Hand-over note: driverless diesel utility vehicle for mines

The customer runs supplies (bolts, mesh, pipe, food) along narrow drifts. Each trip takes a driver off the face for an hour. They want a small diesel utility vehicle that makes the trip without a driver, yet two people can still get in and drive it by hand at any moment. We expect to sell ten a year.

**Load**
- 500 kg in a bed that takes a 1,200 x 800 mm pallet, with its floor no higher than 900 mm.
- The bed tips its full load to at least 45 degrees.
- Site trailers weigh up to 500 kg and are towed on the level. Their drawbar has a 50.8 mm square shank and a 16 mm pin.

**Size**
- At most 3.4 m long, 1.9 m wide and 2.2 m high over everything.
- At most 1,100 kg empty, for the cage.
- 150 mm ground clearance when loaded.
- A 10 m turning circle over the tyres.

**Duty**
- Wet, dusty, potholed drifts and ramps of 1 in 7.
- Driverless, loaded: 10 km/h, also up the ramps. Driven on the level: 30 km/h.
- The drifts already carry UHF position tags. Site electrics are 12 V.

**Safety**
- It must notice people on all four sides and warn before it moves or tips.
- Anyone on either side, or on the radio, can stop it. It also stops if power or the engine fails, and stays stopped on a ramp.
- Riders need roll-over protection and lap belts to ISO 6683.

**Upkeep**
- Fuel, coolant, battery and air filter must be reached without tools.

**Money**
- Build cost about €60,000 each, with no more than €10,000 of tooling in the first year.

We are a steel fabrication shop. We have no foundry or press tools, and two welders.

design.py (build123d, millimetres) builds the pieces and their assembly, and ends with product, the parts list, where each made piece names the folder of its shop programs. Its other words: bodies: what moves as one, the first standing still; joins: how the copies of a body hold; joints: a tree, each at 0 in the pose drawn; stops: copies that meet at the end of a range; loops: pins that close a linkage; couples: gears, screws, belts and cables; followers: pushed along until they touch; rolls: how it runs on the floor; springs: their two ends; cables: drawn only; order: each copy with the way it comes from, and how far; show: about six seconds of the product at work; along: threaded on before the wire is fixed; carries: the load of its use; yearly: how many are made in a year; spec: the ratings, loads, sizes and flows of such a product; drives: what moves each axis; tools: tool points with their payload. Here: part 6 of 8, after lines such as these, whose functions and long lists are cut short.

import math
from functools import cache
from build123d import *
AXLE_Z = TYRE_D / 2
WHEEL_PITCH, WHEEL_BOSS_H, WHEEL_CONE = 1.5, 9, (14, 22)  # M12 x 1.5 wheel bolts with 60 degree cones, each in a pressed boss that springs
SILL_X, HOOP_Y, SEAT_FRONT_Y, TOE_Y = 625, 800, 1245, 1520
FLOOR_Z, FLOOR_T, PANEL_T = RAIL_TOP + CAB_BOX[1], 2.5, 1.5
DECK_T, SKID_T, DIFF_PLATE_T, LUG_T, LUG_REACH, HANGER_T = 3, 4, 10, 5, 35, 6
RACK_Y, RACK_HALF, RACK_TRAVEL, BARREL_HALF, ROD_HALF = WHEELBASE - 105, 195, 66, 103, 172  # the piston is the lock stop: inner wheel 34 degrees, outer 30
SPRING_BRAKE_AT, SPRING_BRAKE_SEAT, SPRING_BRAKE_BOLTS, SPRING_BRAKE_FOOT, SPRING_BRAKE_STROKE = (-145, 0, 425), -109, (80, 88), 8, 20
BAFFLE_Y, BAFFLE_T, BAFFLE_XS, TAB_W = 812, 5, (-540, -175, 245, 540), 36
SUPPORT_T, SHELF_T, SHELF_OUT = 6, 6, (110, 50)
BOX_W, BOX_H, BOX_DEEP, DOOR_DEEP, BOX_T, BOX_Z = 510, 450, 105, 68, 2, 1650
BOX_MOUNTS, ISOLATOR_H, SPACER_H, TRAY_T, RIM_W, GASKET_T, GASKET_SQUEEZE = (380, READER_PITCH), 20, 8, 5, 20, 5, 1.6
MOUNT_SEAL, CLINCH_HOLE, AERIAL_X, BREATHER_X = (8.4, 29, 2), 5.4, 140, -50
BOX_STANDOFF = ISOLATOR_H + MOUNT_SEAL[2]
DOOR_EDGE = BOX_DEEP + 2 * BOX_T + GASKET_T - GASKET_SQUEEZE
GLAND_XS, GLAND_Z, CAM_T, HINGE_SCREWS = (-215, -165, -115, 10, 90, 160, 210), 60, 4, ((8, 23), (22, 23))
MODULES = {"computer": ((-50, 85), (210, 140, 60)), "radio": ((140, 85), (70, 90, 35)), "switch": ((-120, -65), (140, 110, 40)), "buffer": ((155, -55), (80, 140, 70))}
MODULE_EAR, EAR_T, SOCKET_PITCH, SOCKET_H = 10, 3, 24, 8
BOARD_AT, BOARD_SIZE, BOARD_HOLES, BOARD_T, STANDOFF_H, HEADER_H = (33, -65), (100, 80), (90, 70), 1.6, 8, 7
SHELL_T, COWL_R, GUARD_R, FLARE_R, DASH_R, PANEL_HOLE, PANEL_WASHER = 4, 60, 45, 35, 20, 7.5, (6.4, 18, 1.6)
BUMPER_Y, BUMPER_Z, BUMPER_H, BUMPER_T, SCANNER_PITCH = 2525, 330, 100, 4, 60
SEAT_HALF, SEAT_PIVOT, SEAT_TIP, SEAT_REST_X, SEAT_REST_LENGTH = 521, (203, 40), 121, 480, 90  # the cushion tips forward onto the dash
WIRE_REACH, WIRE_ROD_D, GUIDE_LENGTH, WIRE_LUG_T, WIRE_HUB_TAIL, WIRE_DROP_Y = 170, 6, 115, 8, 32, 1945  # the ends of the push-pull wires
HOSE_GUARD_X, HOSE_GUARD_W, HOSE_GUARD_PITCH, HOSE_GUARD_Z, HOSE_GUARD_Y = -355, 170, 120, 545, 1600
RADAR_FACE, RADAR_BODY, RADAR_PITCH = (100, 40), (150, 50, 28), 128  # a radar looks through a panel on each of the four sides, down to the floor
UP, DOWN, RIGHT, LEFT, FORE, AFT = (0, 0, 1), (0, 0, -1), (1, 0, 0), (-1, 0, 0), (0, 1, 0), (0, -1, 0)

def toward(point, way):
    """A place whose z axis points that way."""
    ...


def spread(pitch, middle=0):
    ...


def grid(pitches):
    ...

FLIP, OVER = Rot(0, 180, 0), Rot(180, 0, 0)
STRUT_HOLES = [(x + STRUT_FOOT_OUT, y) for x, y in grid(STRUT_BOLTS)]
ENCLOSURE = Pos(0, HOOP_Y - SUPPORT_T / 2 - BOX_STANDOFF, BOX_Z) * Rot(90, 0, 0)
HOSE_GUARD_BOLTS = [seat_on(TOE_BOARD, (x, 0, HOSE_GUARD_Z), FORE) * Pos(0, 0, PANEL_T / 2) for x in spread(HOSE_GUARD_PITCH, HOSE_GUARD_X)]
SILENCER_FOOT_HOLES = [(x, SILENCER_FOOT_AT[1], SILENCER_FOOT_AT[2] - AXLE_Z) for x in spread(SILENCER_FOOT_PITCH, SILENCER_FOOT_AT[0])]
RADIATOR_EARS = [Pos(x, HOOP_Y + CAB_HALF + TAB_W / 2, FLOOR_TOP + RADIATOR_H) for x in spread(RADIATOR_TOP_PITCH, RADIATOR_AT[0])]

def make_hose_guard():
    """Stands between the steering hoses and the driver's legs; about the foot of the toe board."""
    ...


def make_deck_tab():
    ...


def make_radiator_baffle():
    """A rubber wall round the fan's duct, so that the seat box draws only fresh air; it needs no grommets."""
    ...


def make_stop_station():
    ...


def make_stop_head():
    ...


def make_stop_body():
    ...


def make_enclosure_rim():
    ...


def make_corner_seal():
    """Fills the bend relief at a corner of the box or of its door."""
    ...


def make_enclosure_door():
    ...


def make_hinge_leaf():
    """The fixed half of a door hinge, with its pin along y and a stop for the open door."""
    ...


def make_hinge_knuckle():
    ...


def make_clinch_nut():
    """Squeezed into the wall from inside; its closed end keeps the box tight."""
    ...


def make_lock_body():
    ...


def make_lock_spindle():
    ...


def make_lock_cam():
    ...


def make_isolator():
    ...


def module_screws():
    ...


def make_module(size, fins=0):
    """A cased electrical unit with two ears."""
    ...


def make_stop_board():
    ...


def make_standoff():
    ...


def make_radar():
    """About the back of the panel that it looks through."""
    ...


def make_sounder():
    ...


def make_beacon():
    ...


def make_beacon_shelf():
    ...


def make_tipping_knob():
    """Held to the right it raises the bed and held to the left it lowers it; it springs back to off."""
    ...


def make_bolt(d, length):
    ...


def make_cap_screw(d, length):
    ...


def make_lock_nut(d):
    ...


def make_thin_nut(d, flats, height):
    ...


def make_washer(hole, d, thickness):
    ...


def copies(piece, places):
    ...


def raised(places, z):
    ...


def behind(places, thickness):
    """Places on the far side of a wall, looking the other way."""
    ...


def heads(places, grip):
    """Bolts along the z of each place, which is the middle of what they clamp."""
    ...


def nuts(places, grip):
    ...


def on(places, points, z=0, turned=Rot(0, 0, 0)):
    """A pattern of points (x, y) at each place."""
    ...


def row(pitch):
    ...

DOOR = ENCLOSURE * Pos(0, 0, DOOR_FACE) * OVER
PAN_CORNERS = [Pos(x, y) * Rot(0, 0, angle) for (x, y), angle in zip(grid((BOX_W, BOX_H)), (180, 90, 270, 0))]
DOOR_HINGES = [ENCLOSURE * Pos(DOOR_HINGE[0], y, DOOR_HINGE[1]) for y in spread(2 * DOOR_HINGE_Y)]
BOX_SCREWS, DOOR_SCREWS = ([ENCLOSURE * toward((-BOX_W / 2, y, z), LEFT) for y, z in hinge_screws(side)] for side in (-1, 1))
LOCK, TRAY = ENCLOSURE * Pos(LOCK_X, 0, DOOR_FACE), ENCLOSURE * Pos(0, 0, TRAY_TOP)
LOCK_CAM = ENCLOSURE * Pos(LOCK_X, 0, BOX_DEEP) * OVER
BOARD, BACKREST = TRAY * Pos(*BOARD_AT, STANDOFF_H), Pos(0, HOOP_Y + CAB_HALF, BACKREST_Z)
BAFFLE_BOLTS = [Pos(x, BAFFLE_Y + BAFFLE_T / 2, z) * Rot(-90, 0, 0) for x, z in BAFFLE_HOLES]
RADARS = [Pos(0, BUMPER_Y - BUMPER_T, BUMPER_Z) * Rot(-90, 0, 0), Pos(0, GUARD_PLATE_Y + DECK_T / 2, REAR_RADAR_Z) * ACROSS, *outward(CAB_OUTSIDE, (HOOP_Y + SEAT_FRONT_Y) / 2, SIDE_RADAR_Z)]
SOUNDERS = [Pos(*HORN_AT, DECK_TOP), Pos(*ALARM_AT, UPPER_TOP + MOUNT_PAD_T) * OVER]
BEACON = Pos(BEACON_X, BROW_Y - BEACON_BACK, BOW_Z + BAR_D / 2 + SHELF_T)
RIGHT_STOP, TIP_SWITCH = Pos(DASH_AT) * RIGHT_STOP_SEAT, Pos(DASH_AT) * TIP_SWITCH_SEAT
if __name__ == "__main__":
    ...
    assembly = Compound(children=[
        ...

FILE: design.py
        TRAY * Pos(MODULES["buffer"][0]) * make_module(MODULES["buffer"][1]),  # Buffer battery-1
        *copies(make_cap_screw(5, 10), on([TRAY], module_screws(), EAR_T)),  # Screw M5 x 10, locking patch
        *copies(make_standoff(), on([BOARD], grid(BOARD_HOLES), -STANDOFF_H)),  # Standoff
        BOARD * make_stop_board(),  # Stop board-1
        *copies(make_cap_screw(3, 6), on([BOARD], grid(BOARD_HOLES), BOARD_T)),  # Board screw
        *copies(make_washer(*MOUNT_SEAL), on([ENCLOSURE], grid(BOX_MOUNTS), 0, OVER)),  # Mount seal
        *copies(make_isolator(), on([ENCLOSURE], grid(BOX_MOUNTS), -BOX_STANDOFF)),  # Isolator
        *copies(make_bolt(8, 25), on([TRAY], grid(BOX_MOUNTS))),  # Bolt M8 x 25, thread lock
        DOOR * make_enclosure_door(),  # Enclosure door-1
        ENCLOSURE * Pos(0, 0, DOOR_EDGE - BOX_T / 2) * make_enclosure_rim(),  # Enclosure rim-2
        *copies(make_corner_seal(), [place * corner for place in (ENCLOSURE, DOOR) for corner in PAN_CORNERS]),  # Corner seal
        LOCK * make_lock_body(),  # Lock body-1
        LOCK * make_lock_spindle(),  # Lock spindle-1
        *copies(make_thin_nut(20, 26, 5), behind([LOCK], BOX_T)),  # Panel nut
        *copies(make_clinch_nut(), behind(DOOR_SCREWS, BOX_T)),  # Clinch nut M4
        LOCK_CAM * make_lock_cam(),  # Lock cam-1
        LOCK_CAM * Pos(0, 0, CAM_T) * make_washer(*PANEL_WASHER),  # Panel washer-25
        LOCK_CAM * Pos(0, 0, CAM_T + PANEL_WASHER[2]) * make_bolt(6, 12),  # Bolt M6 x 12, locking patch-25
        *copies(make_hinge_leaf(), DOOR_HINGES),  # Hinge leaf
        *copies(make_hinge_knuckle(), DOOR_HINGES),  # Hinge knuckle
        *copies(make_cap_screw(4, 12), raised(BOX_SCREWS, 5)),  # Hinge screw, thread lock
        *copies(make_cap_screw(4, 12), raised(DOOR_SCREWS, 5)),  # Hinge screw, thread lock
        *copies(make_bolt(8, 14), on([ENCLOSURE], grid(BOX_MOUNTS), -BOX_STANDOFF - SUPPORT_T, OVER)),  # Isolator bolt, thread lock
        Pos(HOSE_GUARD_X, TOE_Y, FLOOR_Z) * make_hose_guard(),  # Hose guard-1
        *copies(make_bolt(6, 20), heads(HOSE_GUARD_BOLTS, FLOOR_T + PANEL_T)),  # Bolt M6 x 20, locking patch
        *copies(make_lock_nut(6), nuts(HOSE_GUARD_BOLTS, FLOOR_T + PANEL_T)),  # Lock nut M6
        *copies(make_deck_tab(), raised(BAFFLE_BOLTS, -BAFFLE_T - HANGER_T / 2)),  # Deck tab
        Pos(0, BAFFLE_Y, 0) * make_radiator_baffle(),  # Radiator baffle-1
        *copies(make_washer(*PANEL_WASHER), BAFFLE_BOLTS),  # Panel washer
        *copies(make_bolt(6, 12), raised(BAFFLE_BOLTS, PANEL_WASHER[2])),  # Bolt M6 x 12, locking patch
        *copies(make_radar(), RADARS),  # Radar
        *copies(make_cap_screw(5, 10), [screw for radar, panel in zip(RADARS, (BUMPER_T, DECK_T, PANEL_T, PANEL_T)) for screw in on([radar], row(RADAR_PITCH), panel)]),  # Screw M5 x 10, locking patch
        *copies(make_sounder(), SOUNDERS),  # Sounder
        BEACON * Pos(0, 0, -SHELF_T / 2) * make_beacon_shelf(),  # Beacon shelf-1
        BEACON * make_beacon(),  # Beacon-1
        RIGHT_STOP * make_stop_station(),  # Emergency stop station-2
        RIGHT_STOP * toward((-45, 0, -55), LEFT) * make_stop_head(),  # Station stop button-2
        RIGHT_STOP * Pos(0, 0, SHELL_T) * make_washer(8.4, 24, 2),  # Station washer-1
        *copies(make_bolt(8, 16), behind(SOUNDERS, DECK_T) + behind([BEACON], SHELF_T) + raised([RIGHT_STOP], SHELL_T + 2)),  # Bolt M8 x 16, locking patch
        TIP_SWITCH * make_stop_body(),  # Tipping switch-1
        TIP_SWITCH * make_tipping_knob(),  # Tipping knob-1
        TIP_SWITCH * Pos(0, 0, -SHELL_T) * OVER * make_thin_nut(22, 28, 6),  # Button nut-3
        *copies(make_deck_tab(), raised(RADIATOR_EARS, -EAR_T - HANGER_T / 2)),  # Deck tab
        *copies(make_washer(*PANEL_WASHER), RADIATOR_EARS),  # Panel washer
        *copies(make_bolt(6, 12), raised(RADIATOR_EARS, PANEL_WASHER[2])),  # Bolt M6 x 12, locking patch
    ])


# Pieces

def each(name, first, last):
    return [f"{name}-{n}" for n in range(first, last + 1)]


def made(folder, material, finish):
    return {"folder": folder, "material": material, "finish": finish}


def bought(name, material, finish, grams, *threads, **more):
    return {"bought": name, "material": material, "finish": finish, "grams": grams, "threads": [thread for group in threads for thread in group], **more}


def threads(d, starts, way, male=False, **more):
    """Metric threads that each run from a start by the same step."""
    return [{"male": male, "d": d, "pitch": PITCH[d], "from": start, "to": tuple(Vector(start) + way), **more} for start in starts]


PITCH = {3: 0.5, 4: 0.7, 5: 0.8, 6: 1, 8: 1.25, 10: 1.5, 12: 1.75, 14: 1.5, 16: 2, 20: 1.5, 22: 1.5}
STEEL, STRONG_STEEL, SHEET_STEEL, ALUMINIUM = "mild steel S235", "structural steel S355", "steel DC01", "aluminium 5052-H32"
BLACK, ORANGE, PALE, ZINC = "#222326 paint", "#e2410e paint", "#cfcdcc paint", "zinc steel"
pieces = {
    "Lower rail": made("lower_rail", STRONG_STEEL, BLACK),
    "Cross member": made("cross_member", STEEL, BLACK),
    "Sill": made("sill", STEEL, BLACK),
    "Rear stanchion": made("rear_stanchion", STEEL, BLACK),
    "Seat leg": made("seat_leg", STEEL, BLACK),
    "Seat rail": made("seat_rail", STEEL, BLACK),
    "Front post": made("front_post", STEEL, BLACK),
    "Front member": made("front_member", STEEL, BLACK),
    "Front stanchion": made("front_stanchion", STEEL, BLACK),
    "Floor": made("floor", STEEL, BLACK),
    "Right toe board": made("right_toe_board", STEEL, BLACK),
    "Left toe board": made("left_toe_board", STEEL, BLACK),
    "Well cheek": made("well_cheek", STEEL, BLACK),
    "Outrigger": made("outrigger", STRONG_STEEL, BLACK),
    "Rear post": made("rear_post", STRONG_STEEL, BLACK),
    "Upper rail": made("upper_rail", STRONG_STEEL, BLACK),
    "Rear member": made("rear_member", STRONG_STEEL, BLACK),
    "Rear stay": made("rear_stay", STRONG_STEEL, BLACK),
    "Damper stub": made("damper_stub", STEEL, BLACK),
    "Buffer post": made("buffer_post", STEEL, BLACK),
    "Buffer pad": made("buffer_pad", STEEL, BLACK),
    "Shackle boss": made("shackle_boss", STRONG_STEEL, BLACK),
    "Crush sleeve": made("crush_sleeve", STRONG_STEEL, BLACK),
    "Stanchion cap": made("stanchion_cap", STEEL, BLACK),
    "Strut tower": made("strut_tower", STRONG_STEEL, BLACK),
    "Rack plate": made("rack_plate", STEEL, BLACK),
    "Front deck": made("front_deck", STEEL, BLACK),
    "Front skid": made("front_skid", STRONG_STEEL, BLACK),
    "Rear skid": made("rear_skid", STEEL, BLACK),
    "Arm lug": made("arm_lug", STRONG_STEEL, BLACK),
    "Damper lug": made("damper_lug", STRONG_STEEL, BLACK),
    "Spring hanger": made("spring_hanger", STRONG_STEEL, BLACK),
    "Bed hinge plate": made("bed_hinge_plate", STRONG_STEEL, BLACK),
    "Ram lug": made("ram_lug", STRONG_STEEL, BLACK),
    "Mount pad": made("mount_pad", STEEL, BLACK),
    "Mudguard arm": made("mudguard_arm", STRONG_STEEL, BLACK),
    "Wing rail": made("wing_rail", STEEL, BLACK),
    "Rear cowl stay": made("rear_cowl_stay", STEEL, BLACK),
    "Front cowl stay": made("front_cowl_stay", STEEL, BLACK),
    "Lever plate": made("lever_plate", STEEL, BLACK),
    "Lever lug": made("lever_lug", STEEL, BLACK),
    "Actuator lug": made("actuator_lug", STEEL, BLACK),
    "Wire lug": made("wire_lug", STEEL, BLACK),
    "Column cheek": made("column_cheek", STEEL, BLACK),
    "Spring bar": made("spring_bar", STRONG_STEEL, BLACK),
    "Loop plate": made("loop_plate", STEEL, BLACK),
    "Cable carrier": made("cable_carrier", STEEL, BLACK),
    "Valve plate": made("valve_plate", STEEL, BLACK),
    "Dash plate": made("dash_plate", STEEL, BLACK),
    "Deck tab": made("deck_tab", STEEL, BLACK),
    "Hip rail": made("hip_rail", STEEL, BLACK),
    "Bulkhead": made("bulkhead", STEEL, BLACK),
    "Heel panel": made("heel_panel", STEEL, BLACK),
    "Side panel": made("side_panel", STEEL, BLACK),
    "Bed pad": made("bed_pad", "rubber EPDM", "black rubber"),
    "Firewall grommet": bought("rubber grommet for a 32 mm hole, panel 2.5", "rubber EPDM", "black rubber", 5),
    "Deck grommet": bought("rubber grommet for a 32 mm hole, panel 3", "rubber EPDM", "black rubber", 5),
    "Engine mount": bought("two-piece centre-bonded fail-safe mount 50 for a 30 hole, M10 sleeve and washers, 1100 N/mm, 2800 N either way", "rubber", "black rubber", 95),
    "Rebound cushion": bought("two-piece centre-bonded fail-safe mount 50 for a 30 hole, M10 sleeve and washers, 1100 N/mm, 2800 N either way", "rubber", "black rubber", 125),
    "Mount bolt, thread lock": {"bought": "ISO4017 M10x70"},
    "Transaxle": bought("hydrostatic transaxle gearbox, 3 ranges and reverse, pump drive, solenoid-shifted differential lock and front drive clutch, wet disc brakes, output speed encoders", "cast iron", "#8d9096 paint", 65300, threads(8, [(SPRING_BRAKE_SEAT, y, SPRING_BRAKE_AT[2] - AXLE_Z + z) for y, z in grid(SPRING_BRAKE_BOLTS)], (16, 0, 0)), threads(8, SILENCER_FOOT_HOLES, (0, 0, -20)), threads(10, [(-90, -170, 152.5), (-90, -170, 252.5), (90, -170, 152.5), (90, -170, 252.5)], (0, 20, 0)), threads(20, [(64, -185, 84.5)], (0, -14, 0), male=True)),
    "Rear crown wheel": bought("hydrostatic transaxle gearbox, 3 ranges and reverse, pump drive, solenoid-shifted differential lock and front drive clutch, wet disc brakes, output speed encoders", "steel", "steel", 3900),
    "Rear spider gear": bought("hydrostatic transaxle gearbox, 3 ranges and reverse, pump drive, solenoid-shifted differential lock and front drive clutch, wet disc brakes, output speed encoders", "steel", "steel", 50),
    "Rear side shaft": bought("hydrostatic transaxle gearbox, 3 ranges and reverse, pump drive, solenoid-shifted differential lock and front drive clutch, wet disc brakes, output speed encoders", "steel", "steel", 870),
    "Rear pinion shaft": bought("hydrostatic transaxle gearbox, 3 ranges and reverse, pump drive, solenoid-shifted differential lock and front drive clutch, wet disc brakes, output speed encoders", "steel", "steel", 2100),
    "Layshaft": bought("hydrostatic transaxle gearbox, 3 ranges and reverse, pump drive, solenoid-shifted differential lock and front drive clutch, wet disc brakes, output speed encoders", "steel", "steel", 3300),
    "Input gear": bought("hydrostatic transaxle gearbox, 3 ranges and reverse, pump drive, solenoid-shifted differential lock and front drive clutch, wet disc brakes, output speed encoders", "steel", "steel", 560),
    "Drive gear": bought("hydrostatic transaxle gearbox, 3 ranges and reverse, pump drive, solenoid-shifted differential lock and front drive clutch, wet disc brakes, output speed encoders", "steel", "steel", 2100),
    "Pump shaft": bought("hydrostatic transaxle gearbox, 3 ranges and reverse, pump drive, solenoid-shifted differential lock and front drive clutch, wet disc brakes, output speed encoders", "steel", "steel", 4000),
    "Brake lever": bought("hydrostatic transaxle gearbox, 3 ranges and reverse, pump drive, solenoid-shifted differential lock and front drive clutch, wet disc brakes, output speed encoders", "steel", ZINC, 400),
    "Engine": bought("diesel engine, 3 cylinders, 898 cc, 16 kW at 3200 rpm, with starter, fuel solenoid and 12 V 60 A alternator", "cast iron", "#3b4450 paint", 62500, threads(10, [(-125, 0, -65), (-125, 0, 65), (125, 0, -65), (125, 0, 65)], (0, 22, 0)), threads(8, [(-212, 70, 95), (-212, 70, 165)], (0, 14, 0))),
    "Crankshaft": bought("diesel engine, 3 cylinders, 898 cc, 16 kW at 3200 rpm, with starter, fuel solenoid and 12 V 60 A alternator", "steel", "steel", 15500),
    "Bolt M10 x 30, thread lock": {"bought": "ISO4017 M10x30"},
    "Bolt M10 x 25, thread lock": {"bought": "ISO4017 M10x25"},
    "Hydrostatic unit": bought("hydrostatic unit: spring-centred servo piston pump and hydraulic piston motor 21 cc, 300 bar, 20 bar charge pump, gear pump 140 bar, steering priority valve and tipping valve with its own 90 bar relief valve", "cast iron", "dark grey paint", 17900),
    "Hydrostatic motor": bought("hydrostatic unit: spring-centred servo piston pump and hydraulic piston motor 21 cc, 300 bar, 20 bar charge pump, gear pump 140 bar, steering priority valve and tipping valve with its own 90 bar relief valve", "steel", "steel", 1100),
    "Pump rotor": bought("hydrostatic unit: spring-centred servo piston pump and hydraulic piston motor 21 cc, 300 bar, 20 bar charge pump, gear pump 140 bar, steering priority valve and tipping valve with its own 90 bar relief valve", "steel", "steel", 1100),
    "Spring brake": bought("spring-applied, oil-released hydraulic brake cylinder, bore 50, stroke 30, spring 2 to 2.5 kN, with normally open 12 V 1 A dump valve and release screw", "steel", "black paint", 3000),
    "Spring brake rod": bought("spring-applied, oil-released hydraulic brake cylinder, bore 50, stroke 30, spring 2 to 2.5 kN, with normally open 12 V 1 A dump valve and release screw", "steel, hard chromed", "chrome", 390),
    "Brake union, thread lock": bought("bulkhead union M10 for 5 mm brake pipe and brake hose", "steel", ZINC, 14, threads(10, [(0, 0, 0)], (0, 0, -20), male=True)),
    "Oil filter": bought("spin-on oil filter 65 x 70, M20", "steel", "#2f6fd0 paint", 300, threads(20, [(0, 0, 0)], (0, 0, 18))),
    "Silencer": bought("diesel silencer with spark arrester, tail pipe and welded stay, 96 x 730", "stainless steel", "dark grey paint", 5700),
    "Bolt M8 x 20, locking patch": {"bought": "ISO4017 M8x20"},
    "Guard plate": made("guard_plate", STEEL, BLACK),
    "Bolt M10 x 20, thread lock": {"bought": "ISO4017 M10x20"},
    "Propeller shaft": bought("plunging propeller shaft 1515 to 1545 long, two booted joints and a sliding spline, ISO 14 spline 6 x 21 x 25", "steel", "black paint", 4600),
    "Slip sleeve": bought("plunging propeller shaft 1515 to 1545 long, two booted joints and a sliding spline, ISO 14 spline 6 x 21 x 25", "steel", "black paint", 1800),
    "Front differential": bought("front differential gearbox 4.3:1 with wet disc brakes and output speed encoders", "cast iron", "#8d9096 paint", 16000, threads(10, [(-40, -60, -117.5), (40, -60, -117.5), (-40, 60, -117.5), (40, 60, -117.5)], (0, 0, 20))),
    "Front crown wheel": bought("front differential gearbox 4.3:1 with wet disc brakes and output speed encoders", "steel", "steel", 4900),
    "Front spider gear": bought("front differential gearbox 4.3:1 with wet disc brakes and output speed encoders", "steel", "steel", 50),
    "Front side shaft": bought("front differential gearbox 4.3:1 with wet disc brakes and output speed encoders", "steel", "steel", 790),
    "Front pinion shaft": bought("front differential gearbox 4.3:1 with wet disc brakes and output speed encoders", "steel", "steel", 1200),
    "Spring pin 6 x 38": bought("spring pin 6 x 38, ISO 8752", "spring steel", "blackened steel", 5),
    "Steering cylinder": bought("double-ended hydraulic steering cylinder 40/25 x 132, 100 bar, with absolute position encoder", "steel", "black paint", 3300),
    "Steering rod": bought("double-ended hydraulic steering cylinder 40/25 x 132, 100 bar, with absolute position encoder", "steel, hard chromed", "chrome", 1450, threads(14, [(-ROD_HALF, 0, 0), (ROD_HALF - 22, 0, 0)], (22, 0, 0))),
    "Front upright": made("front_upright", STRONG_STEEL, BLACK),
    "Knuckle foot": made("knuckle_foot", STRONG_STEEL, BLACK),
    "Steering arm": made("steering_arm", STRONG_STEEL, BLACK),
    "Left steering arm": made("left_steering_arm", STRONG_STEEL, BLACK),
    "Knuckle gusset": made("knuckle_gusset", STRONG_STEEL, BLACK),
    "Strut body": bought("MacPherson strut, twin-tube, 115 mm travel, with rebound buffer", "steel", "black paint", 3000, threads(10, [(x, y, 0) for x, y in STRUT_HOLES], (0, 0, 14))),
    "Strut rod": bought("MacPherson strut, twin-tube, 115 mm travel, with rebound buffer", "steel, hard chromed", "chrome", 760, threads(12, [(0, 0, 436)], (0, 0, 23), male=True)),
    "Bump rubber": bought("strut bump rubber 50 x 68 for a 22 mm rod", "rubber", "black rubber", 90),
    "Coil spring": made("coil_spring", "spring steel", BLACK),
    "Spring cap": bought("strut top mount with ball bearing seat and spring cap", "steel", "black paint", 560),
    "Strut mount": bought("strut top mount with ball bearing seat and spring cap", "steel", "zinc steel", 600, threads(10, [(0, -42, 8), (0, 42, 8)], (0, 0, 12))),
    "Strut lock nut": {"bought": "ISO7040 M12"},
    "Lower arm": made("lower_arm", STRONG_STEEL, BLACK),
    "Arm eye": made("arm_eye", STRONG_STEEL, BLACK),
    "Arm bush": bought("bonded rubber pivot bush 12 x 30 x 44", "steel", "black rubber", 60),
    "Arm sleeve": bought("bonded rubber pivot bush 12 x 30 x 44", "steel", ZINC, 47),
    "Ball socket": bought("sealed suspension ball joint, ball 26, 1:8 taper stud M12, bolt-on", "steel", "blackened steel", 420, threads(10, [(-120, 0, -4), (-65, 0, -4)], (0, 0, 14))),
    "Ball stud": bought("sealed suspension ball joint, ball 26, 1:8 taper stud M12, bolt-on", "steel", "steel", 110, threads(12, [(0, 0, 35)], (0, 0, 17), male=True)),

    "Bolt M12 x 70": {"bought": "ISO4017 M12x70"},
    "Lock nut M12": {"bought": "ISO7040 M12"},
    "Tie rod": made("tie_rod", "steel C45", ZINC),
    "Tie rod end": bought("sealed tie rod end, ball 26, 1:8 taper stud M12, left-hand M12 shank", "steel", "blackened steel", 190, threads(12, [(30, 0, 0)], (38, 0, 0), male=True, left=True)),
    "Tie rod stud": bought("sealed tie rod end, ball 26, 1:8 taper stud M12, left-hand M12 shank", "steel", "steel", 110, threads(12, [(0, 0, 35)], (0, 0, 17), male=True)),
    "Jam nut": {"bought": "ISO4035 M12"},
    "Left-hand jam nut": bought("thin nut M12, left-hand, ISO 4035", "steel", "zinc steel", 8, threads(12, [(0, 0, 0)], (0, 0, 6), left=True)),
    "Axial socket": bought("sealed axial ball joint, ball 26, M14 x 1.5 stud with locking patch, M12 shank", "steel", "blackened steel", 170, threads(14, [(0, 0, ROD_HALF - RACK_HALF)], (0, 0, -18), male=True)),
    "Axial ball": bought("sealed axial ball joint, ball 26, M14 x 1.5 stud with locking patch, M12 shank", "steel", "steel", 130, threads(12, [(0, 0, 30)], (0, 0, 38), male=True)),
    "Stud nut": bought("all-metal flange lock nut M12, DIN 6927", "steel", "zinc steel", 22, threads(12, [(0, 0, 0)], (0, 0, 13))),
    "Axle beam": made("axle_beam", STRONG_STEEL, BLACK),
    "Rear upright": made("rear_upright", STRONG_STEEL, BLACK),
    "Spring perch": made("spring_perch", STRONG_STEEL, BLACK),
    "Spring seat": made("spring_seat", STRONG_STEEL, BLACK),
    "Hitch cheek": made("hitch_cheek", STRONG_STEEL, BLACK),
    "Hitch tube": made("hitch_tube", STRONG_STEEL, BLACK),
    "Leaf spring": bought("semi-elliptic leaf spring, 5 leaves 45 x 6, 110 N/mm, 700 between rubber-bushed eyes", "spring steel", "black paint", 5900),
    "Spring clamp": made("spring_clamp", STRONG_STEEL, BLACK),
    "Bolt M10 x 55, thread lock": {"bought": "ISO4017 M10x55"},
    "Shackle bush": bought("bonded rubber pivot bush 12 x 30 x 54", "steel", "black rubber", 75),
    "Shackle sleeve": bought("bonded rubber pivot bush 12 x 30 x 54", "steel", ZINC, 58),
    "Shackle": made("shackle", STRONG_STEEL, ZINC),
    "Bolt M12 x 80": {"bought": "ISO4017 M12x80"},
    "Bolt M12 x 90": {"bought": "ISO4017 M12x90"},
    "Damper body": bought("telescopic oil damper, 245 between rubber-bushed eyes, 75 mm stroke, with rebound buffer", "steel", "black paint", 900),
    "Damper rod": bought("telescopic oil damper, 245 between rubber-bushed eyes, 75 mm stroke, with rebound buffer", "steel, hard chromed", "chrome", 400),
    "Damper bush": bought("telescopic oil damper, 245 between rubber-bushed eyes, 75 mm stroke, with rebound buffer", "rubber", "black rubber", 16),
    "Damper sleeve": bought("telescopic oil damper, 245 between rubber-bushed eyes, 75 mm stroke, with rebound buffer", "steel", ZINC, 34),
    "Axle buffer, thread lock": bought("conical rubber bump stop 54 x 60, M10 stud", "rubber", "black rubber", 170, threads(10, [(0, 0, 0)], (0, 0, 12), male=True)),
    "Bolt M12 x 60": {"bought": "ISO4017 M12x60"},
    "Inner bell": bought("plunging half shaft, two booted constant-velocity joints 310 apart, ISO 14 spline 6 x 21 x 25", "alloy steel", "blackened steel", 700),
    "Ball cage": bought("plunging half shaft, two booted constant-velocity joints 310 apart, ISO 14 spline 6 x 21 x 25", "alloy steel", "steel", 42),
    "Shaft sleeve": bought("plunging half shaft, two booted constant-velocity joints 310 apart, ISO 14 spline 6 x 21 x 25", "alloy steel", "black paint", 1250),
    "Shaft bar": bought("plunging half shaft, two booted constant-velocity joints 310 apart, ISO 14 spline 6 x 21 x 25", "alloy steel", "blackened steel", 750),
    "Wheel bell": bought("plunging half shaft, two booted constant-velocity joints 310 apart, ISO 14 spline 6 x 21 x 25", "alloy steel", "blackened steel", 950, threads(16, [(0, 0, 128)], (0, 0, 29), male=True)),
    "Joint boot": bought("plunging half shaft, two booted constant-velocity joints 310 apart, ISO 14 spline 6 x 21 x 25", "rubber", "black rubber", 70),
    "Bearing housing": made("bearing_housing", "steel C45", ZINC),
    "Bearing outer ring": bought("sealed double-row wheel bearing 40 x 74 x 40", "bearing steel", "steel", 420),
    "Bearing inner ring": bought("sealed double-row wheel bearing 40 x 74 x 40", "bearing steel", "steel", 280),
    "Hub": made("hub", "steel C45", ZINC),
    "Hub washer": bought("thick washer 17 x 40 x 6, DIN 7349", "steel", "zinc steel", 48),
    "Lock nut M16": {"bought": "ISO7040 M16"},
    "Radiator": bought("radiator and oil cooler 340 x 325, core 60 deep, 18 kW, with ducted 280 mm fan 12 V 15 A, filled", "aluminium", "dark grey paint", 12000),
    "Radiator baffle": made("radiator_baffle", "rubber EPDM", "black rubber"),
    "Air cleaner": bought("dry air cleaner 120 x 275", "PP", "black plastic", 1600),
    "Fuel tank": bought("diesel tank 28 litres with cap and sender, filled", "HDPE", "black plastic", 26500),
    "Battery": bought("starter battery 12 V 60 Ah, lead-acid", "PP", "dark grey plastic", 16000),
    "Tank strap": made("tank_strap", STEEL, ZINC),
    "Battery strap": made("battery_strap", STEEL, ZINC),
    "Battery pad": made("battery_pad", "rubber EPDM", "black rubber"),
    "Lock nut M8": {"bought": "ISO7040 M8"},
    "Pedal stop screw": {"bought": "ISO4017 M10x35"},
    "Stop screw nut": {"bought": "ISO4035 M10"},
    "Pedal arm": made("pedal_arm", STRONG_STEEL, BLACK),
    "Pedal pad": made("pedal_pad", STEEL, BLACK),
    "Lever bush": made("lever_bush", "phosphor bronze", "bronze"),
    "Range lever": made("range_lever", STRONG_STEEL, ZINC),
    "Lever pin": bought("headed pin 10 mm, grip 32, with circlip groove, zinc-plated", "steel", "zinc steel", 25),
    "Circlip 10": bought("circlip DIN 471 for a 10 mm shaft", "spring steel", "blackened steel", 0.28, flexible=True),
    "Actuator": bought("ball-screw linear actuator 12 V 12 A, 1200 N, 70 mm/s, stroke 100, back-drivable, with potentiometer and a fixed or sliding fork, IP66", "aluminium", "aluminium", 1100),
    "Actuator rod": bought("ball-screw linear actuator 12 V 12 A, 1200 N, 70 mm/s, stroke 100, back-drivable, with potentiometer and a fixed or sliding fork, IP66", "stainless steel", "chrome", 230),
    "Sliding fork": bought("ball-screw linear actuator 12 V 12 A, 1200 N, 70 mm/s, stroke 100, back-drivable, with potentiometer and a fixed or sliding fork, IP66", "stainless steel", "chrome", 115),
    "Range rod": bought("ball-screw linear actuator 12 V 12 A, 1200 N, 70 mm/s, stroke 100, back-drivable, with potentiometer and a fixed or sliding fork, IP66", "stainless steel", "chrome", 370),
    "Actuator pin": bought("headed pin 8 mm, grip 32, with circlip groove, zinc-plated", "steel", "zinc steel", 15),
    "Circlip 8": bought("circlip DIN 471 for a 8 mm shaft", "spring steel", "blackened steel", 0.16, flexible=True),
    "Fork pin": bought("headed pin 8 mm, grip 21, with circlip groove, zinc-plated", "steel", "zinc steel", 11),
    "Wire pin": bought("headed pin 8 mm, grip 47, with circlip groove, zinc-plated", "steel", "zinc steel", 21),
    "Wire nipple": bought("barrel eye 14 x 26, bore 8, for the M6 rod of a push-pull cable", "brass", "brass", 26, threads(6, [(0, 0, WIRE_REACH - 6)], (0, 0, -9))),
    "Wire hub, thread lock": bought("end of a push-pull control cable, 75 travel: M12 hub, swivelling guide tube and M6 rod", "stainless steel", "steel", 28, threads(12, [(0, 0, 2)], (0, 0, -12), male=True)),
    "Wire guide": bought("end of a push-pull control cable, 75 travel: M12 hub, swivelling guide tube and M6 rod", "stainless steel", "steel", 27),
    "Wire rod": bought("end of a push-pull control cable, 75 travel: M12 hub, swivelling guide tube and M6 rod", "stainless steel", "steel", 25, threads(6, [(0, 0, WIRE_REACH - 6)], (0, 0, -16), male=True)),
    "Pedal spring": bought("extension spring 2.5 x 27.5, 16 coils, hook and eye, 88 inside them when free, 26 N initial tension, 1.6 N/mm", "spring steel", "zinc steel", 55),
    "Spring post, thread lock": bought("spring anchor screw M6, shoulder 8 x 17", "steel", "zinc steel", 14, threads(6, [(0, 0, 0)], (0, 0, -8), male=True)),
    "Master cylinder": bought("tandem brake master cylinder 19 mm, stroke 32, two circuits, with divided reservoir and return springs", "aluminium", "aluminium", 850, threads(8, [(-32, 0, 0), (32, 0, 0)], (0, 16, 0))),
    "Master piston": bought("tandem brake master cylinder 19 mm, stroke 32, two circuits, with divided reservoir and return springs", "steel", "zinc steel", 100),
    "Bolt M8 x 25, thread lock": {"bought": "ISO4017 M8x25"},
    "Steering valve": bought("hydraulic steering metering valve, 32 cc a turn, with 100 bar relief valve, shock valves and check valve for steering without the pump", "cast iron", "black paint", 4300, threads(8, [(-29, -29, 0), (29, -29, 0), (-29, 29, 0), (29, 29, 0)], (0, 0, -18))),
    "Valve spool": bought("hydraulic steering metering valve, 32 cc a turn, with 100 bar relief valve, shock valves and check valve for steering without the pump", "steel", "steel", 140),
    "Steering motor": bought("servo gear motor 12 V 120 W, planetary 20:1, 140 rpm, 7.5 N m, with encoder", "steel", "black paint", 2100, threads(5, [(-18, -18, 0), (18, -18, 0), (-18, 18, 0), (18, 18, 0)], (0, 0, -13))),
    "Steering motor shaft": bought("servo gear motor 12 V 120 W, planetary 20:1, 140 rpm, 7.5 N m, with encoder", "steel", "steel", 80),
    "Screw M5 x 16, thread lock": {"bought": "ISO4762 M5x16"},
    "Motor sprocket": bought("sprocket 06B-1, 15 teeth, bore 12, cross drilled", "steel C45", "steel", 130),
    "Spring pin 4 x 28": bought("spring pin 4 x 28, ISO 8752", "spring steel", "blackened steel", 2),
    "Column bush": made("column_bush", "phosphor bronze", "bronze"),
    "Column stub": bought("steering column stub, 12-tooth spline for a metering valve, neck 20, bore 20, cross drilled", "steel", "steel", 200),
    "Column collar": bought("shaft collar 20 x 32 x 14 for a cross pin, DIN 705 B", "steel", ZINC, 50),
    "Column sprocket": bought("sprocket 06B-1, 30 teeth, bore 20, cross drilled", "steel C45", "steel", 420),
    "Steering shaft": made("steering_shaft", "steel C45", ZINC),
    "Chain": bought("roller chain 06B-1, 50 pitches, with connecting link", "steel", "grey steel", 195),
    "Guard pillar": bought("hexagon spacer M5 x 70, male and female", "steel", "zinc steel", 29, threads(5, [(0, 0, 0)], (0, 0, -8), male=True), threads(5, [(0, 0, 70)], (0, 0, -10))),
    "Hose guard": made("hose_guard", SHEET_STEEL, BLACK),
    "Front chain guard": made("front_chain_guard", SHEET_STEEL, BLACK),
    "Rear chain guard": made("rear_chain_guard", SHEET_STEEL, BLACK),
    "Screw M5 x 10, locking patch": {"bought": "ISO4762 M5x10"},
    "Junction box": bought("sealed fuse and junction box 12 V 125 A with CAN-switched outputs, sensor inputs and keyed sockets", "PA6", "black plastic", 900),
    "Motor driver": bought("sealed four-channel motor driver 12 V, 25 A a channel, CAN, with encoder and enable inputs", "aluminium", "blue paint", 1100),
    "Lock nut M5": {"bought": "ISO7040 M5"},
    "Right flare": made("right_flare", "HDPE", "black plastic"),
    "Right mudguard": made("right_mudguard", "HDPE", "black plastic"),
    "Left flare": made("left_flare", "HDPE", "black plastic"),
    "Left mudguard": made("left_mudguard", "HDPE", "black plastic"),
    "Panel washer": bought("large washer 6.4 x 18 x 1.6, ISO 7093", "steel", "zinc steel", 3),
    "Bolt M6 x 12, locking patch": {"bought": "ISO4017 M6x12"},
    "Cowl": made("cowl", "ASA", "#e8490f plastic"),
    "Headlamp": bought("headlamp 12 V 35 W, 250 x 125, brass inserts", "PC", "#dfe4e8 plastic", 650, threads(6, [(-105, 0, 0), (105, 0, 0)], (0, 0, 12))),
    "Grille": made("grille", "ASA", "black plastic"),
    "Bolt M6 x 20, locking patch": {"bought": "ISO4017 M6x20"},
    "Lock nut M6": {"bought": "ISO7040 M6"},
    "Wing loop": made("wing_loop", STEEL, "#e8e4dc paint"),
    "Bonnet": made("bonnet", "ASA", "#e8490f plastic"),
    "Dash": made("dash", "ASA", "black plastic"),
    "Instrument cluster": bought("instrument cluster 12 V with key switch, front drive and differential lock switches, fuel and temperature gauges, brass inserts", "ABS", "grey plastic", 600, threads(5, [(-95, 0, 0), (95, 0, 0)], (0, 0, 9.5))),
    "Emergency stop body": bought("emergency stop button 22 mm, 40 mm head, 2 NC", "PA6", "yellow plastic", 42, threads(22, [(0, 0, -14)], (0, 0, 14), male=True)),
    "Emergency stop button": bought("emergency stop button 22 mm, 40 mm head, 2 NC", "PA6", "red plastic", 14),
    "Button nut": bought("panel nut M22 x 1.5", "PA6", "grey plastic", 4, threads(22, [(0, 0, 0)], (0, 0, 6))),
    "Lever grip": bought("push-on lever grip for flat bar 26 x 8", "TPE", "black rubber", 70),
    "Seat deck": made("seat_deck", STRONG_STEEL, BLACK),
    "Seat lug": made("seat_lug", STRONG_STEEL, BLACK),
    "Seat rest": made("seat_rest", STEEL, BLACK),
    "Seat cushion": bought("tip-up bench seat cushion, vinyl on a steel pan", "steel", "#26262a plastic", 11000, threads(10, [(-SEAT_HALF, *SEAT_PIVOT), (SEAT_HALF - 20, *SEAT_PIVOT)], (20, 0, 0))),
    "Seat pivot, thread lock": bought("shoulder screw 12 x 10, M10, 12.9", "steel", "blackened steel", 30, threads(10, [(0, 0, -14)], (0, 0, 14), male=True)),
    "Belt lug": made("belt_lug", STRONG_STEEL, BLACK),
    "Belt reel": bought("retracting lap belt with tongue, ISO 6683", "steel", "black plastic", 650),
    "Belt buckle": bought("lap belt buckle on a steel stalk, ISO 6683", "steel", "black plastic", 220),
    "Belt bolt, thread lock": {"bought": "ISO4017 M12x20"},
    "Main switch": bought("lockable battery isolator switch 250 A, M22 neck", "PA6", "black plastic", 220, threads(22, [(0, 0, 0)], (0, 0, 14), male=True)),
    "Main switch key": bought("lockable battery isolator switch 250 A, M22 neck", "PA6", "red plastic", 10),
    "Parking ratchet": bought("parking brake lever with ratchet", "steel", "zinc steel", 700, threads(8, [(0, -65, 0), (0, 65, 0)], (0, 0, 16))),
    "Parking lever": bought("parking brake lever with ratchet", "steel", "black plastic", 450),
    "Bolt M8 x 16, locking patch": {"bought": "ISO4017 M8x16"},
    "Backrest": bought("bench backrest, vinyl on a steel pan", "steel", "#26262a plastic", 8000, threads(8, [(350, 0, 50), (350, 0, -50), (-350, 0, 50), (-350, 0, -50)], (0, 20, 0))),
    "Steering wheel": bought("steering wheel 380 mm, three spokes, steel hub bored 20", "steel", "black plastic", 1700),
    "Bumper": made("bumper", STEEL, BLACK),
    "Guard horn": made("guard_horn", STEEL, BLACK),
    "Horn shim": made("horn_shim", SHEET_STEEL, ZINC),
    "Scanner hood": made("scanner_hood", STEEL, BLACK),
    "Guard bar": made("guard_bar", STEEL, BLACK),
    "Bar plug": bought("ribbed plug for round tube 30 x 2", "TPE", "black rubber", 10),
    "Laser scanner": bought("outdoor laser scanner 12 V 8 W, 50 m, Ethernet, IP67", "aluminium", "grey paint", 950, threads(6, [(-30, -10, 0), (30, -10, 0)], (0, 0, 12))),
    "Scanner window": bought("outdoor laser scanner 12 V 8 W, 50 m, Ethernet, IP67", "PC", "black plastic", 150),
    "Rim": bought("steel wheel 12 x 8, 4 cone seats for M12 on PCD 110, with pneumatic tyre 25 x 10-12", "steel", "#4a4c50 paint", 5200),
    "Tyre": bought("steel wheel 12 x 8, 4 cone seats for M12 on PCD 110, with pneumatic tyre 25 x 10-12", "rubber", "black rubber", 9800),
    "Wheel bolt, thread lock": bought("wheel bolt M12 x 1.5, 60 degree cone seat, 17 across flats, grade 10.9", "steel", ZINC, 58, threads(12, [(0, 0, -7)], (0, 0, -16), male=True, pitch=WHEEL_PITCH)),
    "Ram barrel": bought("double-acting hydraulic tipping cylinder, bore 50, rod 30, stroke 315, 632 closed, 140 bar, with load-holding valve and position encoder", "steel", "black paint", 5200),
    "Ram rod": bought("double-acting hydraulic tipping cylinder, bore 50, rod 30, stroke 315, 632 closed, 140 bar, with load-holding valve and position encoder", "steel, hard chromed", "chrome", 3800),
    "Ram pin": bought("headed pin 25 mm, grip 48, with circlip groove, zinc-plated", "steel", "zinc steel", 277),
    "Circlip 25": bought("circlip DIN 471 for a 25 mm shaft", "spring steel", "blackened steel", 1.4, flexible=True),
    "Ram beam": made("ram_beam", STRONG_STEEL, BLACK),
    "Bed runner": made("bed_runner", STRONG_STEEL, BLACK),
    "Hinge boss": made("hinge_boss", STRONG_STEEL, BLACK),
    "Hinge bush": bought("flanged dry bush 16 x 18 x 17, steel-backed PTFE", "steel", "grey steel", 8),
    "Bed prop": made("bed_prop", STRONG_STEEL, ORANGE),
    "Prop lug": made("prop_lug", STRONG_STEEL, BLACK),
    "Prop rest": made("prop_rest", STEEL, BLACK),
    "Prop peg": made("prop_peg", STRONG_STEEL, BLACK),
    "Peg cheek": made("peg_cheek", STRONG_STEEL, BLACK),
    "Prop pin": bought("headed pin 10 mm, grip 27, with circlip groove, zinc-plated", "steel", "zinc steel", 23),
    "Bed rib": made("bed_rib", STEEL, BLACK),
    "Bed rail": made("bed_rail", STEEL, BLACK),
    "Bed floor": made("bed_floor", SHEET_STEEL, BLACK),
    "Floor ridge": made("floor_ridge", SHEET_STEEL, BLACK),
    "Bed post": made("bed_post", STEEL, BLACK),
    "Bed side": made("bed_side", SHEET_STEEL, ORANGE),
    "Bed liner": made("bed_liner", SHEET_STEEL, BLACK),
    "Headboard": made("headboard", SHEET_STEEL, BLACK),
    "Gate hinge plate": made("gate_hinge_plate", STRONG_STEEL, BLACK),
    "Gate stop": made("gate_stop", STRONG_STEEL, BLACK),
    "Gate block": made("gate_block", STEEL, BLACK),
    "Gate latch plate": made("gate_latch_plate", STEEL, BLACK),
    "Tail lamp plate": made("tail_lamp_plate", STEEL, BLACK),
    "Rail plug": bought("ribbed plug for box tube 40 x 30 x 2", "TPE", "black rubber", 15),
    "Tail lamp": bought("sealed LED stop and tail lamp 12 V 3 W, 135 x 48, brass inserts", "PC", "#ff2a1a plastic", 150, threads(5, [(-40, 0, 0), (40, 0, 0)], (0, 0, 12))),
    "Bed pin": bought("headed pin 16 mm, grip 63, with circlip groove, zinc-plated", "steel", "zinc steel", 123),
    "Circlip 16": bought("circlip DIN 471 for a 16 mm shaft", "spring steel", "blackened steel", 0.6, flexible=True),
    "Gate skin": made("gate_skin", SHEET_STEEL, ORANGE),
    "Gate rail": made("gate_rail", STEEL, BLACK),
    "Gate end": made("gate_end", STRONG_STEEL, BLACK),
    "Gate stile": made("gate_stile", STEEL, BLACK),
    "Gate rivet": bought("dome head blind rivet 6.4 x 10, ISO 15979", "steel", "blackened steel", 3, set=True),
    "Gate liner": made("gate_liner", SHEET_STEEL, BLACK),
    "Gate pivot, thread lock": bought("shoulder screw 12 x 10, M10, 12.9", "steel", "blackened steel", 30, threads(10, [(0, 0, -14)], (0, 0, 14), male=True)),
    "Latch body": bought("spring index plunger M16 with rest position and locking patch, pin 8, travel 10", "steel", "blackened steel", 45, threads(16, [(0, 0, 0)], (0, 0, -15), male=True)),
    "Latch pin": bought("spring index plunger M16 with rest position and locking patch, pin 8, travel 10", "steel", "black plastic", 30),
    "Brow bar": made("brow_bar", STEEL, BLACK),
    "Roll bow": made("roll_bow", STRONG_STEEL, BLACK),
    "Roll hoop": made("roll_hoop", STRONG_STEEL, BLACK),
    "Back bar": made("back_bar", STEEL, BLACK),
    "Roll foot": made("roll_foot", STRONG_STEEL, BLACK),
    "Enclosure support": made("enclosure_support", STEEL, BLACK),
    "Lamp shelf": made("lamp_shelf", STRONG_STEEL, BLACK),
    "Work lamp": bought("sealed LED work lamp 12 V 27 W, 165 x 115", "aluminium", "white paint", 800, threads(8, [(0, 0, 0)], (0, 0, 15))),
    "Work lamp lens": bought("sealed LED work lamp 12 V 27 W, 165 x 115", "PC", "white plastic", 150),
    "Camera": bought("sealed Ethernet camera 12 V 4 W", "aluminium", "black paint", 600, threads(8, [(0, 0, 0)], (0, 0, 15))),
    "Emergency stop station": bought("emergency stop station, 40 mm head, 2 NC, IP66, brass insert", "PC", "#dcdcd8 plastic", 260, threads(8, [(0, 0, 0)], (0, 0, -15))),
    "Station stop button": bought("emergency stop station, 40 mm head, 2 NC, IP66, brass insert", "PA6", "red plastic", 14),
    "Station washer": bought("large washer 8.4 x 24 x 2, ISO 7093", "steel", ZINC, 6),
    "Radar": bought("safety radar for people 12 V 3 W, 60 GHz, field 140 x 90 degrees, 9 m, CAN and two safety contacts, IP67, for flush mounting, brass inserts", "PA6", "black plastic", 280, threads(5, [(x, 0, 0) for x in spread(RADAR_PITCH)], (0, 0, -10))),
    "Sounder": bought("horn, start and reversing alarm 12 V 1 A, 107 dB, IP67, brass insert", "PA6", "black plastic", 220, threads(8, [(0, 0, 0)], (0, 0, 15))),
    "Beacon": bought("amber LED flashing beacon 12 V 8 W, IP67, one-bolt fixing, brass insert", "PC", "#f0a010 plastic", 300, threads(8, [(0, 0, 0)], (0, 0, 15))),
    "Beacon shelf": made("beacon_shelf", STRONG_STEEL, BLACK),
    "Tipping switch": bought("selector switch 22 mm, three positions, spring return to off from both sides, IP66", "PA6", "black plastic", 42, threads(22, [(0, 0, -14)], (0, 0, 14), male=True)),
    "Tipping knob": bought("selector switch 22 mm, three positions, spring return to off from both sides, IP66", "PA6", "black plastic", 10),
    "Tag reader": bought("UHF tag reader with panel antenna, 12 V 10 W, 255 x 465, brass inserts", "ASA", "#7b8274 plastic", 2600, threads(8, [(0, -165, 0), (0, 165, 0)], (0, 0, 15)), threads(5, [(-97.5, 232.5, 12), (97.5, 232.5, 12)], (0, -12, 0))),
    "Reader cap": made("reader_cap", ALUMINIUM, PALE),
    "Enclosure": made("enclosure", ALUMINIUM, PALE),
    "Enclosure rim": made("enclosure_rim", ALUMINIUM, PALE),
    "Door gasket": made("door_gasket", "foam", "grey rubber"),
    "Corner seal": bought("polyurethane seam sealant", "rubber", "#cfcdcc plastic", 1),
    "Cable gland": bought("cable gland M20 x 1.5 for cable 7 to 13, IP68", "PA6", "black plastic", 13, threads(20, [(0, 0, -9)], (0, 0, 9), male=True)),
    "Breather": bought("membrane breather plug M20 x 1.5, IP68", "PA6", "black plastic", 7, threads(20, [(0, 0, -9)], (0, 0, 9), male=True)),
    "Aerial": bought("low-profile radio aerial with sealed M20 stud, IP67", "ASA", "#dcdcd8 plastic", 60, threads(20, [(0, 0, -12)], (0, 0, 12), male=True)),
    "Panel nut": bought("panel nut M20 x 1.5", "brass", "nickel", 8, threads(20, [(0, 0, 0)], (0, 0, 5))),
    "Clinch nut M4": bought("blind self-clinching nut M4 for a 5.4 hole", "stainless steel", "steel", 2, threads(4, [(0, 0, -1.4)], (0, 0, 9))),
    "Tray spacer": made("tray_spacer", "aluminium 6061-T6", "aluminium"),
    "Tray": made("tray", ALUMINIUM, "aluminium"),
    "Computer": bought("fanless vehicle computer 12 V 45 W with inertial unit, CAN and Ethernet", "aluminium", "dark grey paint", 2600),
    "Radio receiver": bought("radio stop receiver and modem 12 V 3 W, 2 relay contacts, with aerial socket", "aluminium", "yellow paint", 300),
    "Network switch": bought("Ethernet switch and output module 12 V 6 W, with powered ports and three 5 A lamp outputs", "aluminium", "blue paint", 700),
    "Buffer battery": bought("buffer battery 12 V 5 Ah, lead-acid, with charger, filtered converter and fuses", "aluminium", "black plastic", 2000),
    "Standoff": bought("hexagon spacer M3 x 8, male and female", "brass", "nickel", 2, threads(3, [(0, 0, 0)], (0, 0, -6), male=True), threads(3, [(0, 0, 8)], (0, 0, -6))),
    "Stop board": made("stop_board", "FR4", "green"),
    "Board screw": {"bought": "ISO4762 M3x6"},
    "Mount seal": bought("sealing washer 8.4 x 29 x 2, faced with NBR", "steel", "zinc steel", 6),
    "Isolator": bought("bonded vibration isolator 30 x 20, two tapped holes M8", "steel", "black rubber", 45, threads(8, [(0, 0, 20)], (0, 0, -9.5)), threads(8, [(0, 0, 0)], (0, 0, 9.5))),
    "Enclosure door": made("enclosure_door", ALUMINIUM, PALE),
    "Lock body": bought("quarter-turn cam lock M20, long spindle, IP65", "zinc", "chrome", 40, threads(20, [(0, 0, -18)], (0, 0, 18), male=True)),
    "Lock spindle": bought("quarter-turn cam lock M20, long spindle, IP65", "steel", "chrome", 70, threads(6, [(0, 0, -78.9)], (0, 0, 15.5))),
    "Lock cam": bought("cam 46 x 22 x 4 for a quarter-turn lock, square 9", "steel", "zinc steel", 20),
    "Hinge leaf": bought("screw-on aluminium hinge 60 mm with stop at 90 degrees", "aluminium", "aluminium", 25),
    "Hinge knuckle": bought("screw-on aluminium hinge 60 mm with stop at 90 degrees", "aluminium", "aluminium", 20),
    "Hinge screw, thread lock": {"bought": "ISO4762 M4x12"},
    "Isolator bolt, thread lock": {"bought": "ISO4017 M8x14"},
    "Exhaust bolt": bought("serrated self-locking flange bolt M8 x 20, DIN 6921, heat-resisting", "stainless steel", "steel", 15, threads(8, [(0, 0, 0)], (0, 0, -20), male=True)),
}
bodies = {
    "frame": ["Lower rail-1"],
    "rear cage": ["Rear crown wheel-1"],
    "rear first spider": ["Rear spider gear-1"],
    "rear second spider": ["Rear spider gear-2"],
    "right rear output": ["Rear side shaft-1", "Inner bell-3", "Spring pin 6 x 38-5"],
    "left rear output": ["Rear side shaft-2", "Inner bell-4", "Spring pin 6 x 38-6"],
    "propeller shaft": ["Rear pinion shaft-1", "Propeller shaft-1", "Spring pin 6 x 38-1"],
    "front pinion": ["Slip sleeve-1", "Front pinion shaft-1", "Spring pin 6 x 38-2"],
    "layshaft": ["Layshaft-1"],
    "hydrostatic motor": ["Input gear-1", "Hydrostatic motor-1"],
    "crankshaft": ["Crankshaft-1", "Drive gear-1"],
    "pump shaft": ["Pump shaft-1", "Pump rotor-1"],
    "brake lever": ["Brake lever-1"],
    "spring brake rod": ["Spring brake rod-1"],
    "front cage": ["Front crown wheel-1"],
    "front first spider": ["Front spider gear-1"],
    "front second spider": ["Front spider gear-2"],
    "right front output": ["Front side shaft-1", "Inner bell-1", "Spring pin 6 x 38-3"],
    "left front output": ["Front side shaft-2", "Inner bell-2", "Spring pin 6 x 38-4"],
    "steering rod": ["Steering rod-1", *each("Axial socket", 1, 2)],
    "right knuckle": ["Front upright-1", "Knuckle foot-1", "Steering arm-1", "Strut body-1", "Coil spring-1", *each("Bolt M10 x 25, thread lock", 9, 12), "Ball stud-1", "Stud nut-1", "Tie rod stud-1", "Stud nut-3", *each("Knuckle gusset", 1, 2), "Bearing housing-1", "Bearing outer ring-1", *each("Bolt M10 x 25, thread lock", 21, 24)],
    "left knuckle": ["Front upright-2", "Knuckle foot-2", "Left steering arm-1", "Strut body-2", "Coil spring-2", *each("Bolt M10 x 25, thread lock", 13, 16), "Ball stud-2", "Stud nut-2", "Tie rod stud-2", "Stud nut-4", *each("Knuckle gusset", 3, 4), "Bearing housing-2", "Bearing outer ring-2", *each("Bolt M10 x 25, thread lock", 25, 28)],
    "right strut rod": ["Strut rod-1", "Spring cap-1", "Bump rubber-1", "Strut lock nut-1"],
    "left strut rod": ["Strut rod-2", "Spring cap-2", "Bump rubber-2", "Strut lock nut-2"],
    "right arm": ["Lower arm-1", *each("Arm eye", 1, 2), *each("Arm bush", 1, 2), "Ball socket-1", *each("Bolt M10 x 25, thread lock", 17, 18)],
    "left arm": ["Lower arm-2", *each("Arm eye", 3, 4), *each("Arm bush", 3, 4), "Ball socket-2", *each("Bolt M10 x 25, thread lock", 19, 20)],
    "right tie rod": ["Tie rod-1", "Axial ball-1", "Tie rod end-1", "Jam nut-1", "Left-hand jam nut-1"],
    "left tie rod": ["Tie rod-2", "Axial ball-2", "Tie rod end-2", "Jam nut-2", "Left-hand jam nut-2"],
    "rear axle": ["Axle beam-1", *each("Rear upright", 1, 2), *each("Spring perch", 1, 4), *each("Spring seat", 1, 2), *each("Damper lug", 5, 8), *each("Hitch cheek", 1, 2), "Hitch tube-1", *each("Leaf spring", 1, 2), *each("Spring clamp", 1, 2), *each("Bolt M10 x 55, thread lock", 1, 8), *each("Damper sleeve", 1, 2), *each("Bolt M12 x 60", 1, 2), *each("Lock nut M12", 11, 12), *each("Bearing housing", 3, 4), *each("Bearing outer ring", 3, 4), *each("Bolt M10 x 30, thread lock", 5, 12)],
    "right damper": ["Damper body-1", "Damper bush-1"],
    "left damper": ["Damper body-2", "Damper bush-2"],
    "right damper rod": ["Damper rod-1", "Damper bush-3"],
    "left damper rod": ["Damper rod-2", "Damper bush-4"],
    "right front inner cross": ["Ball cage-1"],
    "left front inner cross": ["Ball cage-2"],
    "right rear inner cross": ["Ball cage-3"],
    "left rear inner cross": ["Ball cage-4"],
    "right front shaft": ["Shaft sleeve-1", "Joint boot-1"],
    "left front shaft": ["Shaft sleeve-2", "Joint boot-2"],
    "right rear shaft": ["Shaft sleeve-3", "Joint boot-3"],
    "left rear shaft": ["Shaft sleeve-4", "Joint boot-4"],
    "right front bar": ["Shaft bar-1", "Joint boot-5"],
    "left front bar": ["Shaft bar-2", "Joint boot-6"],
    "right rear bar": ["Shaft bar-3", "Joint boot-7"],
    "left rear bar": ["Shaft bar-4", "Joint boot-8"],
    "right front outer cross": ["Ball cage-5"],
    "left front outer cross": ["Ball cage-6"],
    "right rear outer cross": ["Ball cage-7"],
    "left rear outer cross": ["Ball cage-8"],
    "right front wheel": ["Wheel bell-1", "Bearing inner ring-1", "Hub-1", "Hub washer-1", "Lock nut M16-1", "Rim-1", "Tyre-1", *each("Wheel bolt, thread lock", 1, 4)],
    "left front wheel": ["Wheel bell-2", "Bearing inner ring-2", "Hub-2", "Hub washer-2", "Lock nut M16-2", "Rim-2", "Tyre-2", *each("Wheel bolt, thread lock", 5, 8)],
    "right rear wheel": ["Wheel bell-3", "Bearing inner ring-3", "Hub-3", "Hub washer-3", "Lock nut M16-3", "Rim-3", "Tyre-3", *each("Wheel bolt, thread lock", 9, 12)],
    "left rear wheel": ["Wheel bell-4", "Bearing inner ring-4", "Hub-4", "Hub washer-4", "Lock nut M16-4", "Rim-4", "Tyre-4", *each("Wheel bolt, thread lock", 13, 16)],
    "brake pedal": ["Pedal arm-1", "Pedal pad-1", "Lever bush-1", *each("Spring post, thread lock", 1, 2), "Fork pin-1", "Circlip 8-4"],
    "speed pedal": ["Pedal arm-2", "Pedal pad-2", "Lever bush-2", *each("Spring post, thread lock", 3, 4), "Wire pin-1", "Circlip 8-5"],
    "range lever": ["Range lever-1", "Lever bush-3", "Lever grip-1"],
    "brake actuator": ["Actuator-1"],
    "speed actuator": ["Actuator-2"],
    "range actuator": ["Actuator-3"],
    "brake rod": ["Actuator rod-1"],
    "speed rod": ["Actuator rod-2"],
    "brake fork": ["Sliding fork-1"],
    "speed fork": ["Sliding fork-2"],
    "range rod": ["Range rod-1", "Wire pin-2", "Circlip 8-6"],
    "speed wire guide": ["Wire guide-1"],
    "range wire guide": ["Wire guide-2"],
    "speed wire rod": ["Wire rod-1", "Wire nipple-1"],
    "range wire rod": ["Wire rod-2", "Wire nipple-2"],
    "master piston": ["Master piston-1"],
    "column": ["Valve spool-1", "Column stub-1", "Column sprocket-1", "Column collar-1", "Steering shaft-1", "Steering wheel-1", *each("Spring pin 6 x 38", 7, 10)],
    "steering motor shaft": ["Steering motor shaft-1", "Motor sprocket-1", "Spring pin 4 x 28-1"],
    "parking lever": ["Parking lever-1"],
    "seat": ["Seat cushion-1", *each("Seat pivot, thread lock", 1, 2)],
    "main switch": ["Main switch key-1"],
    "bed prop": ["Bed prop-1"],
    "ram": ["Ram barrel-1"],
    "ram rod": ["Ram rod-1"],
    "bed": ["Ram beam-1", *each("Bed runner", 1, 2), *each("Hinge boss", 1, 2), *each("Ram lug", 3, 4), *each("Bed rib", 1, 5), *each("Bed rail", 1, 2), "Bed floor-1", *each("Floor ridge", 1, 7), *each("Bed post", 1, 4), *each("Bed rail", 3, 4), "Bed rib-6", *each("Bed side", 1, 2), *each("Bed liner", 1, 2), "Headboard-1", *each("Gate hinge plate", 1, 2), *each("Gate stop", 1, 2), *each("Gate latch plate", 1, 2), *each("Tail lamp plate", 1, 2), *each("Rail plug", 1, 8), *each("Tail lamp", 1, 2), *each("Screw M5 x 10, locking patch", 7, 10), "Ram pin-2", "Circlip 25-2", *each("Latch body", 1, 2), *each("Hinge bush", 1, 4), "Prop peg-1", "Peg cheek-1", *each("Gate block", 1, 2)],
    "tailgate": ["Gate skin-1", *each("Gate rail", 1, 2), *each("Gate end", 1, 2), "Gate liner-1", *each("Gate pivot, thread lock", 1, 2), *each("Gate stile", 1, 2), *each("Gate rivet", 1, 4)],
    "right latch": ["Latch pin-1"],
    "left latch": ["Latch pin-2"],
    "door": ["Enclosure door-1", "Enclosure rim-2", "Lock body-1", "Panel nut-10", *each("Clinch nut M4", 5, 8), *each("Hinge knuckle", 1, 2), *each("Hinge screw, thread lock", 5, 8), *each("Corner seal", 5, 8)],
    "door lock": ["Lock spindle-1", "Lock cam-1", "Panel washer-25", "Bolt M6 x 12, locking patch-25"],
}
# Welds are MIG fillets, stitched on sheet; the aluminium enclosure is TIG welded, all along its corner seams and its rims.
JOINED = {
    "weld": {
        "Lower rail-1": [*each("Cross member", 1, 3), *each("Front post", 3, 4), "Outrigger-1", "Rear stay-1", "Crush sleeve-1", "Crush sleeve-3", "Front skid-1", "Rear skid-1", *each("Arm lug", 1, 4), "Mount pad-1", "Mount pad-3"],
        "Lower rail-2": [*each("Cross member", 1, 3), *each("Front post", 1, 2), "Outrigger-2", "Rear stay-2", "Crush sleeve-2", "Crush sleeve-4", "Front skid-1", "Rear skid-1", *each("Arm lug", 5, 8), "Mount pad-2", "Mount pad-4", "Mount pad-7"],
        "Cross member-1": [*each("Sill", 1, 2), "Floor-1", *each("Cable carrier", 1, 4), *each("Cable carrier", 13, 14), "Cable carrier-15"],
        "Cross member-2": [*each("Sill", 1, 2), "Floor-1", *each("Cable carrier", 5, 8), "Cable carrier-16"],
        "Cross member-3": [*each("Sill", 1, 2), "Floor-1", *each("Cable carrier", 9, 12), "Cable carrier-17"],
        "Sill-1": ["Rear stanchion-1", "Seat leg-1", "Side panel-1"],
        "Sill-2": ["Rear stanchion-2", "Seat leg-2", "Side panel-2"],
        "Rear stanchion-1": ["Seat rail-1", "Cross member-4", "Cross member-6", "Stanchion cap-1", "Side panel-1"],
        "Seat leg-1": ["Seat rail-1", "Heel panel-1", "Side panel-1"],
        "Rear stanchion-2": ["Seat rail-2", "Cross member-4", "Cross member-6", "Stanchion cap-2", "Side panel-2"],
        "Seat leg-2": ["Seat rail-2", "Heel panel-1", "Side panel-2"],
        "Front post-1": ["Front member-1", "Rack plate-1"],
        "Front post-3": ["Front member-1", "Rack plate-1"],
        "Front post-2": ["Front member-2"],
        "Front post-4": ["Front member-2"],
        "Front member-1": [*each("Front stanchion", 1, 2), "Floor-1", *each("Strut tower", 1, 2), "Front deck-1", *each("Wing rail", 1, 2)],
        "Seat rail-1": ["Cross member-5", *each("Deck tab", 3, 4), "Hip rail-1", "Heel panel-1", "Side panel-1"],
        "Seat rail-2": ["Cross member-5", *each("Deck tab", 1, 2), "Hip rail-2", "Heel panel-1", "Side panel-2"],
        "Front stanchion-1": ["Cross member-7", "Stanchion cap-3", "Loop plate-1"],
        "Front stanchion-2": ["Cross member-7", "Stanchion cap-4"],
        "Floor-1": ["Cross member-7", "Lever plate-1", *each("Column cheek", 1, 4), "Right toe board-1", "Left toe board-1", *each("Well cheek", 1, 2), *each("Deck tab", 5, 8)],
        "Right toe board-1": ["Well cheek-1"],
        "Left toe board-1": ["Well cheek-2"],
        "Outrigger-1": ["Rear post-1", *each("Ram lug", 1, 2)],
        "Outrigger-2": ["Rear post-2"],
        "Cross member-4": [*each("Upper rail", 1, 2), *each("Seat rest", 1, 2), *each("Belt lug", 1, 4), *each("Deck tab", 9, 14)],
        "Rear post-1": ["Upper rail-1"],
        "Rear post-2": ["Upper rail-2"],
        "Upper rail-1": ["Rear member-1", "Damper stub-1", "Shackle boss-1", *each("Spring hanger", 1, 2), *each("Bed hinge plate", 1, 2), "Mudguard arm-1", "Mudguard arm-3", "Buffer post-1", "Prop rest-1"],
        "Upper rail-2": ["Rear member-1", "Damper stub-2", "Shackle boss-2", *each("Spring hanger", 3, 4), *each("Bed hinge plate", 3, 4), "Mudguard arm-2", "Mudguard arm-4", "Buffer post-2"],
        "Rear member-1": [*each("Rear stay", 1, 2), *each("Mount pad", 5, 6)],
        "Front member-2": [*each("Strut tower", 1, 2), "Front deck-1", *each("Wing rail", 1, 2), *each("Front cowl stay", 1, 2)],
        "Damper stub-1": [*each("Damper lug", 1, 2), *each("Prop lug", 1, 2)],
        "Damper stub-2": [*each("Damper lug", 3, 4)],
        "Cross member-7": [*each("Rear cowl stay", 1, 2)],
        "Lever plate-1": [*each("Lever lug", 1, 6)],
        "Front deck-1": [*each("Actuator lug", 1, 6), *each("Wire lug", 1, 2)],
        "Column cheek-1": ["Spring bar-1", "Dash plate-2"],
        "Column cheek-2": ["Spring bar-1", "Valve plate-1", "Dash plate-1"],
        "Column cheek-4": ["Valve plate-1", "Dash plate-1"],
        "Column cheek-3": ["Dash plate-2"],
        "Cross member-6": ["Bulkhead-1"],
        "Cross member-5": ["Heel panel-1"],
        "Front upright-1": ["Knuckle foot-1", "Steering arm-1", *each("Knuckle gusset", 1, 2)],
        "Front upright-2": ["Knuckle foot-2", "Left steering arm-1", *each("Knuckle gusset", 3, 4)],
        "Lower arm-1": [*each("Arm eye", 1, 2)],
        "Lower arm-2": [*each("Arm eye", 3, 4)],
        "Axle beam-1": [*each("Rear upright", 1, 2), *each("Spring perch", 1, 4), *each("Hitch cheek", 1, 2)],
        "Spring perch-1": ["Spring seat-1"],
        "Spring perch-2": ["Spring seat-1"],
        "Spring perch-3": ["Spring seat-2"],
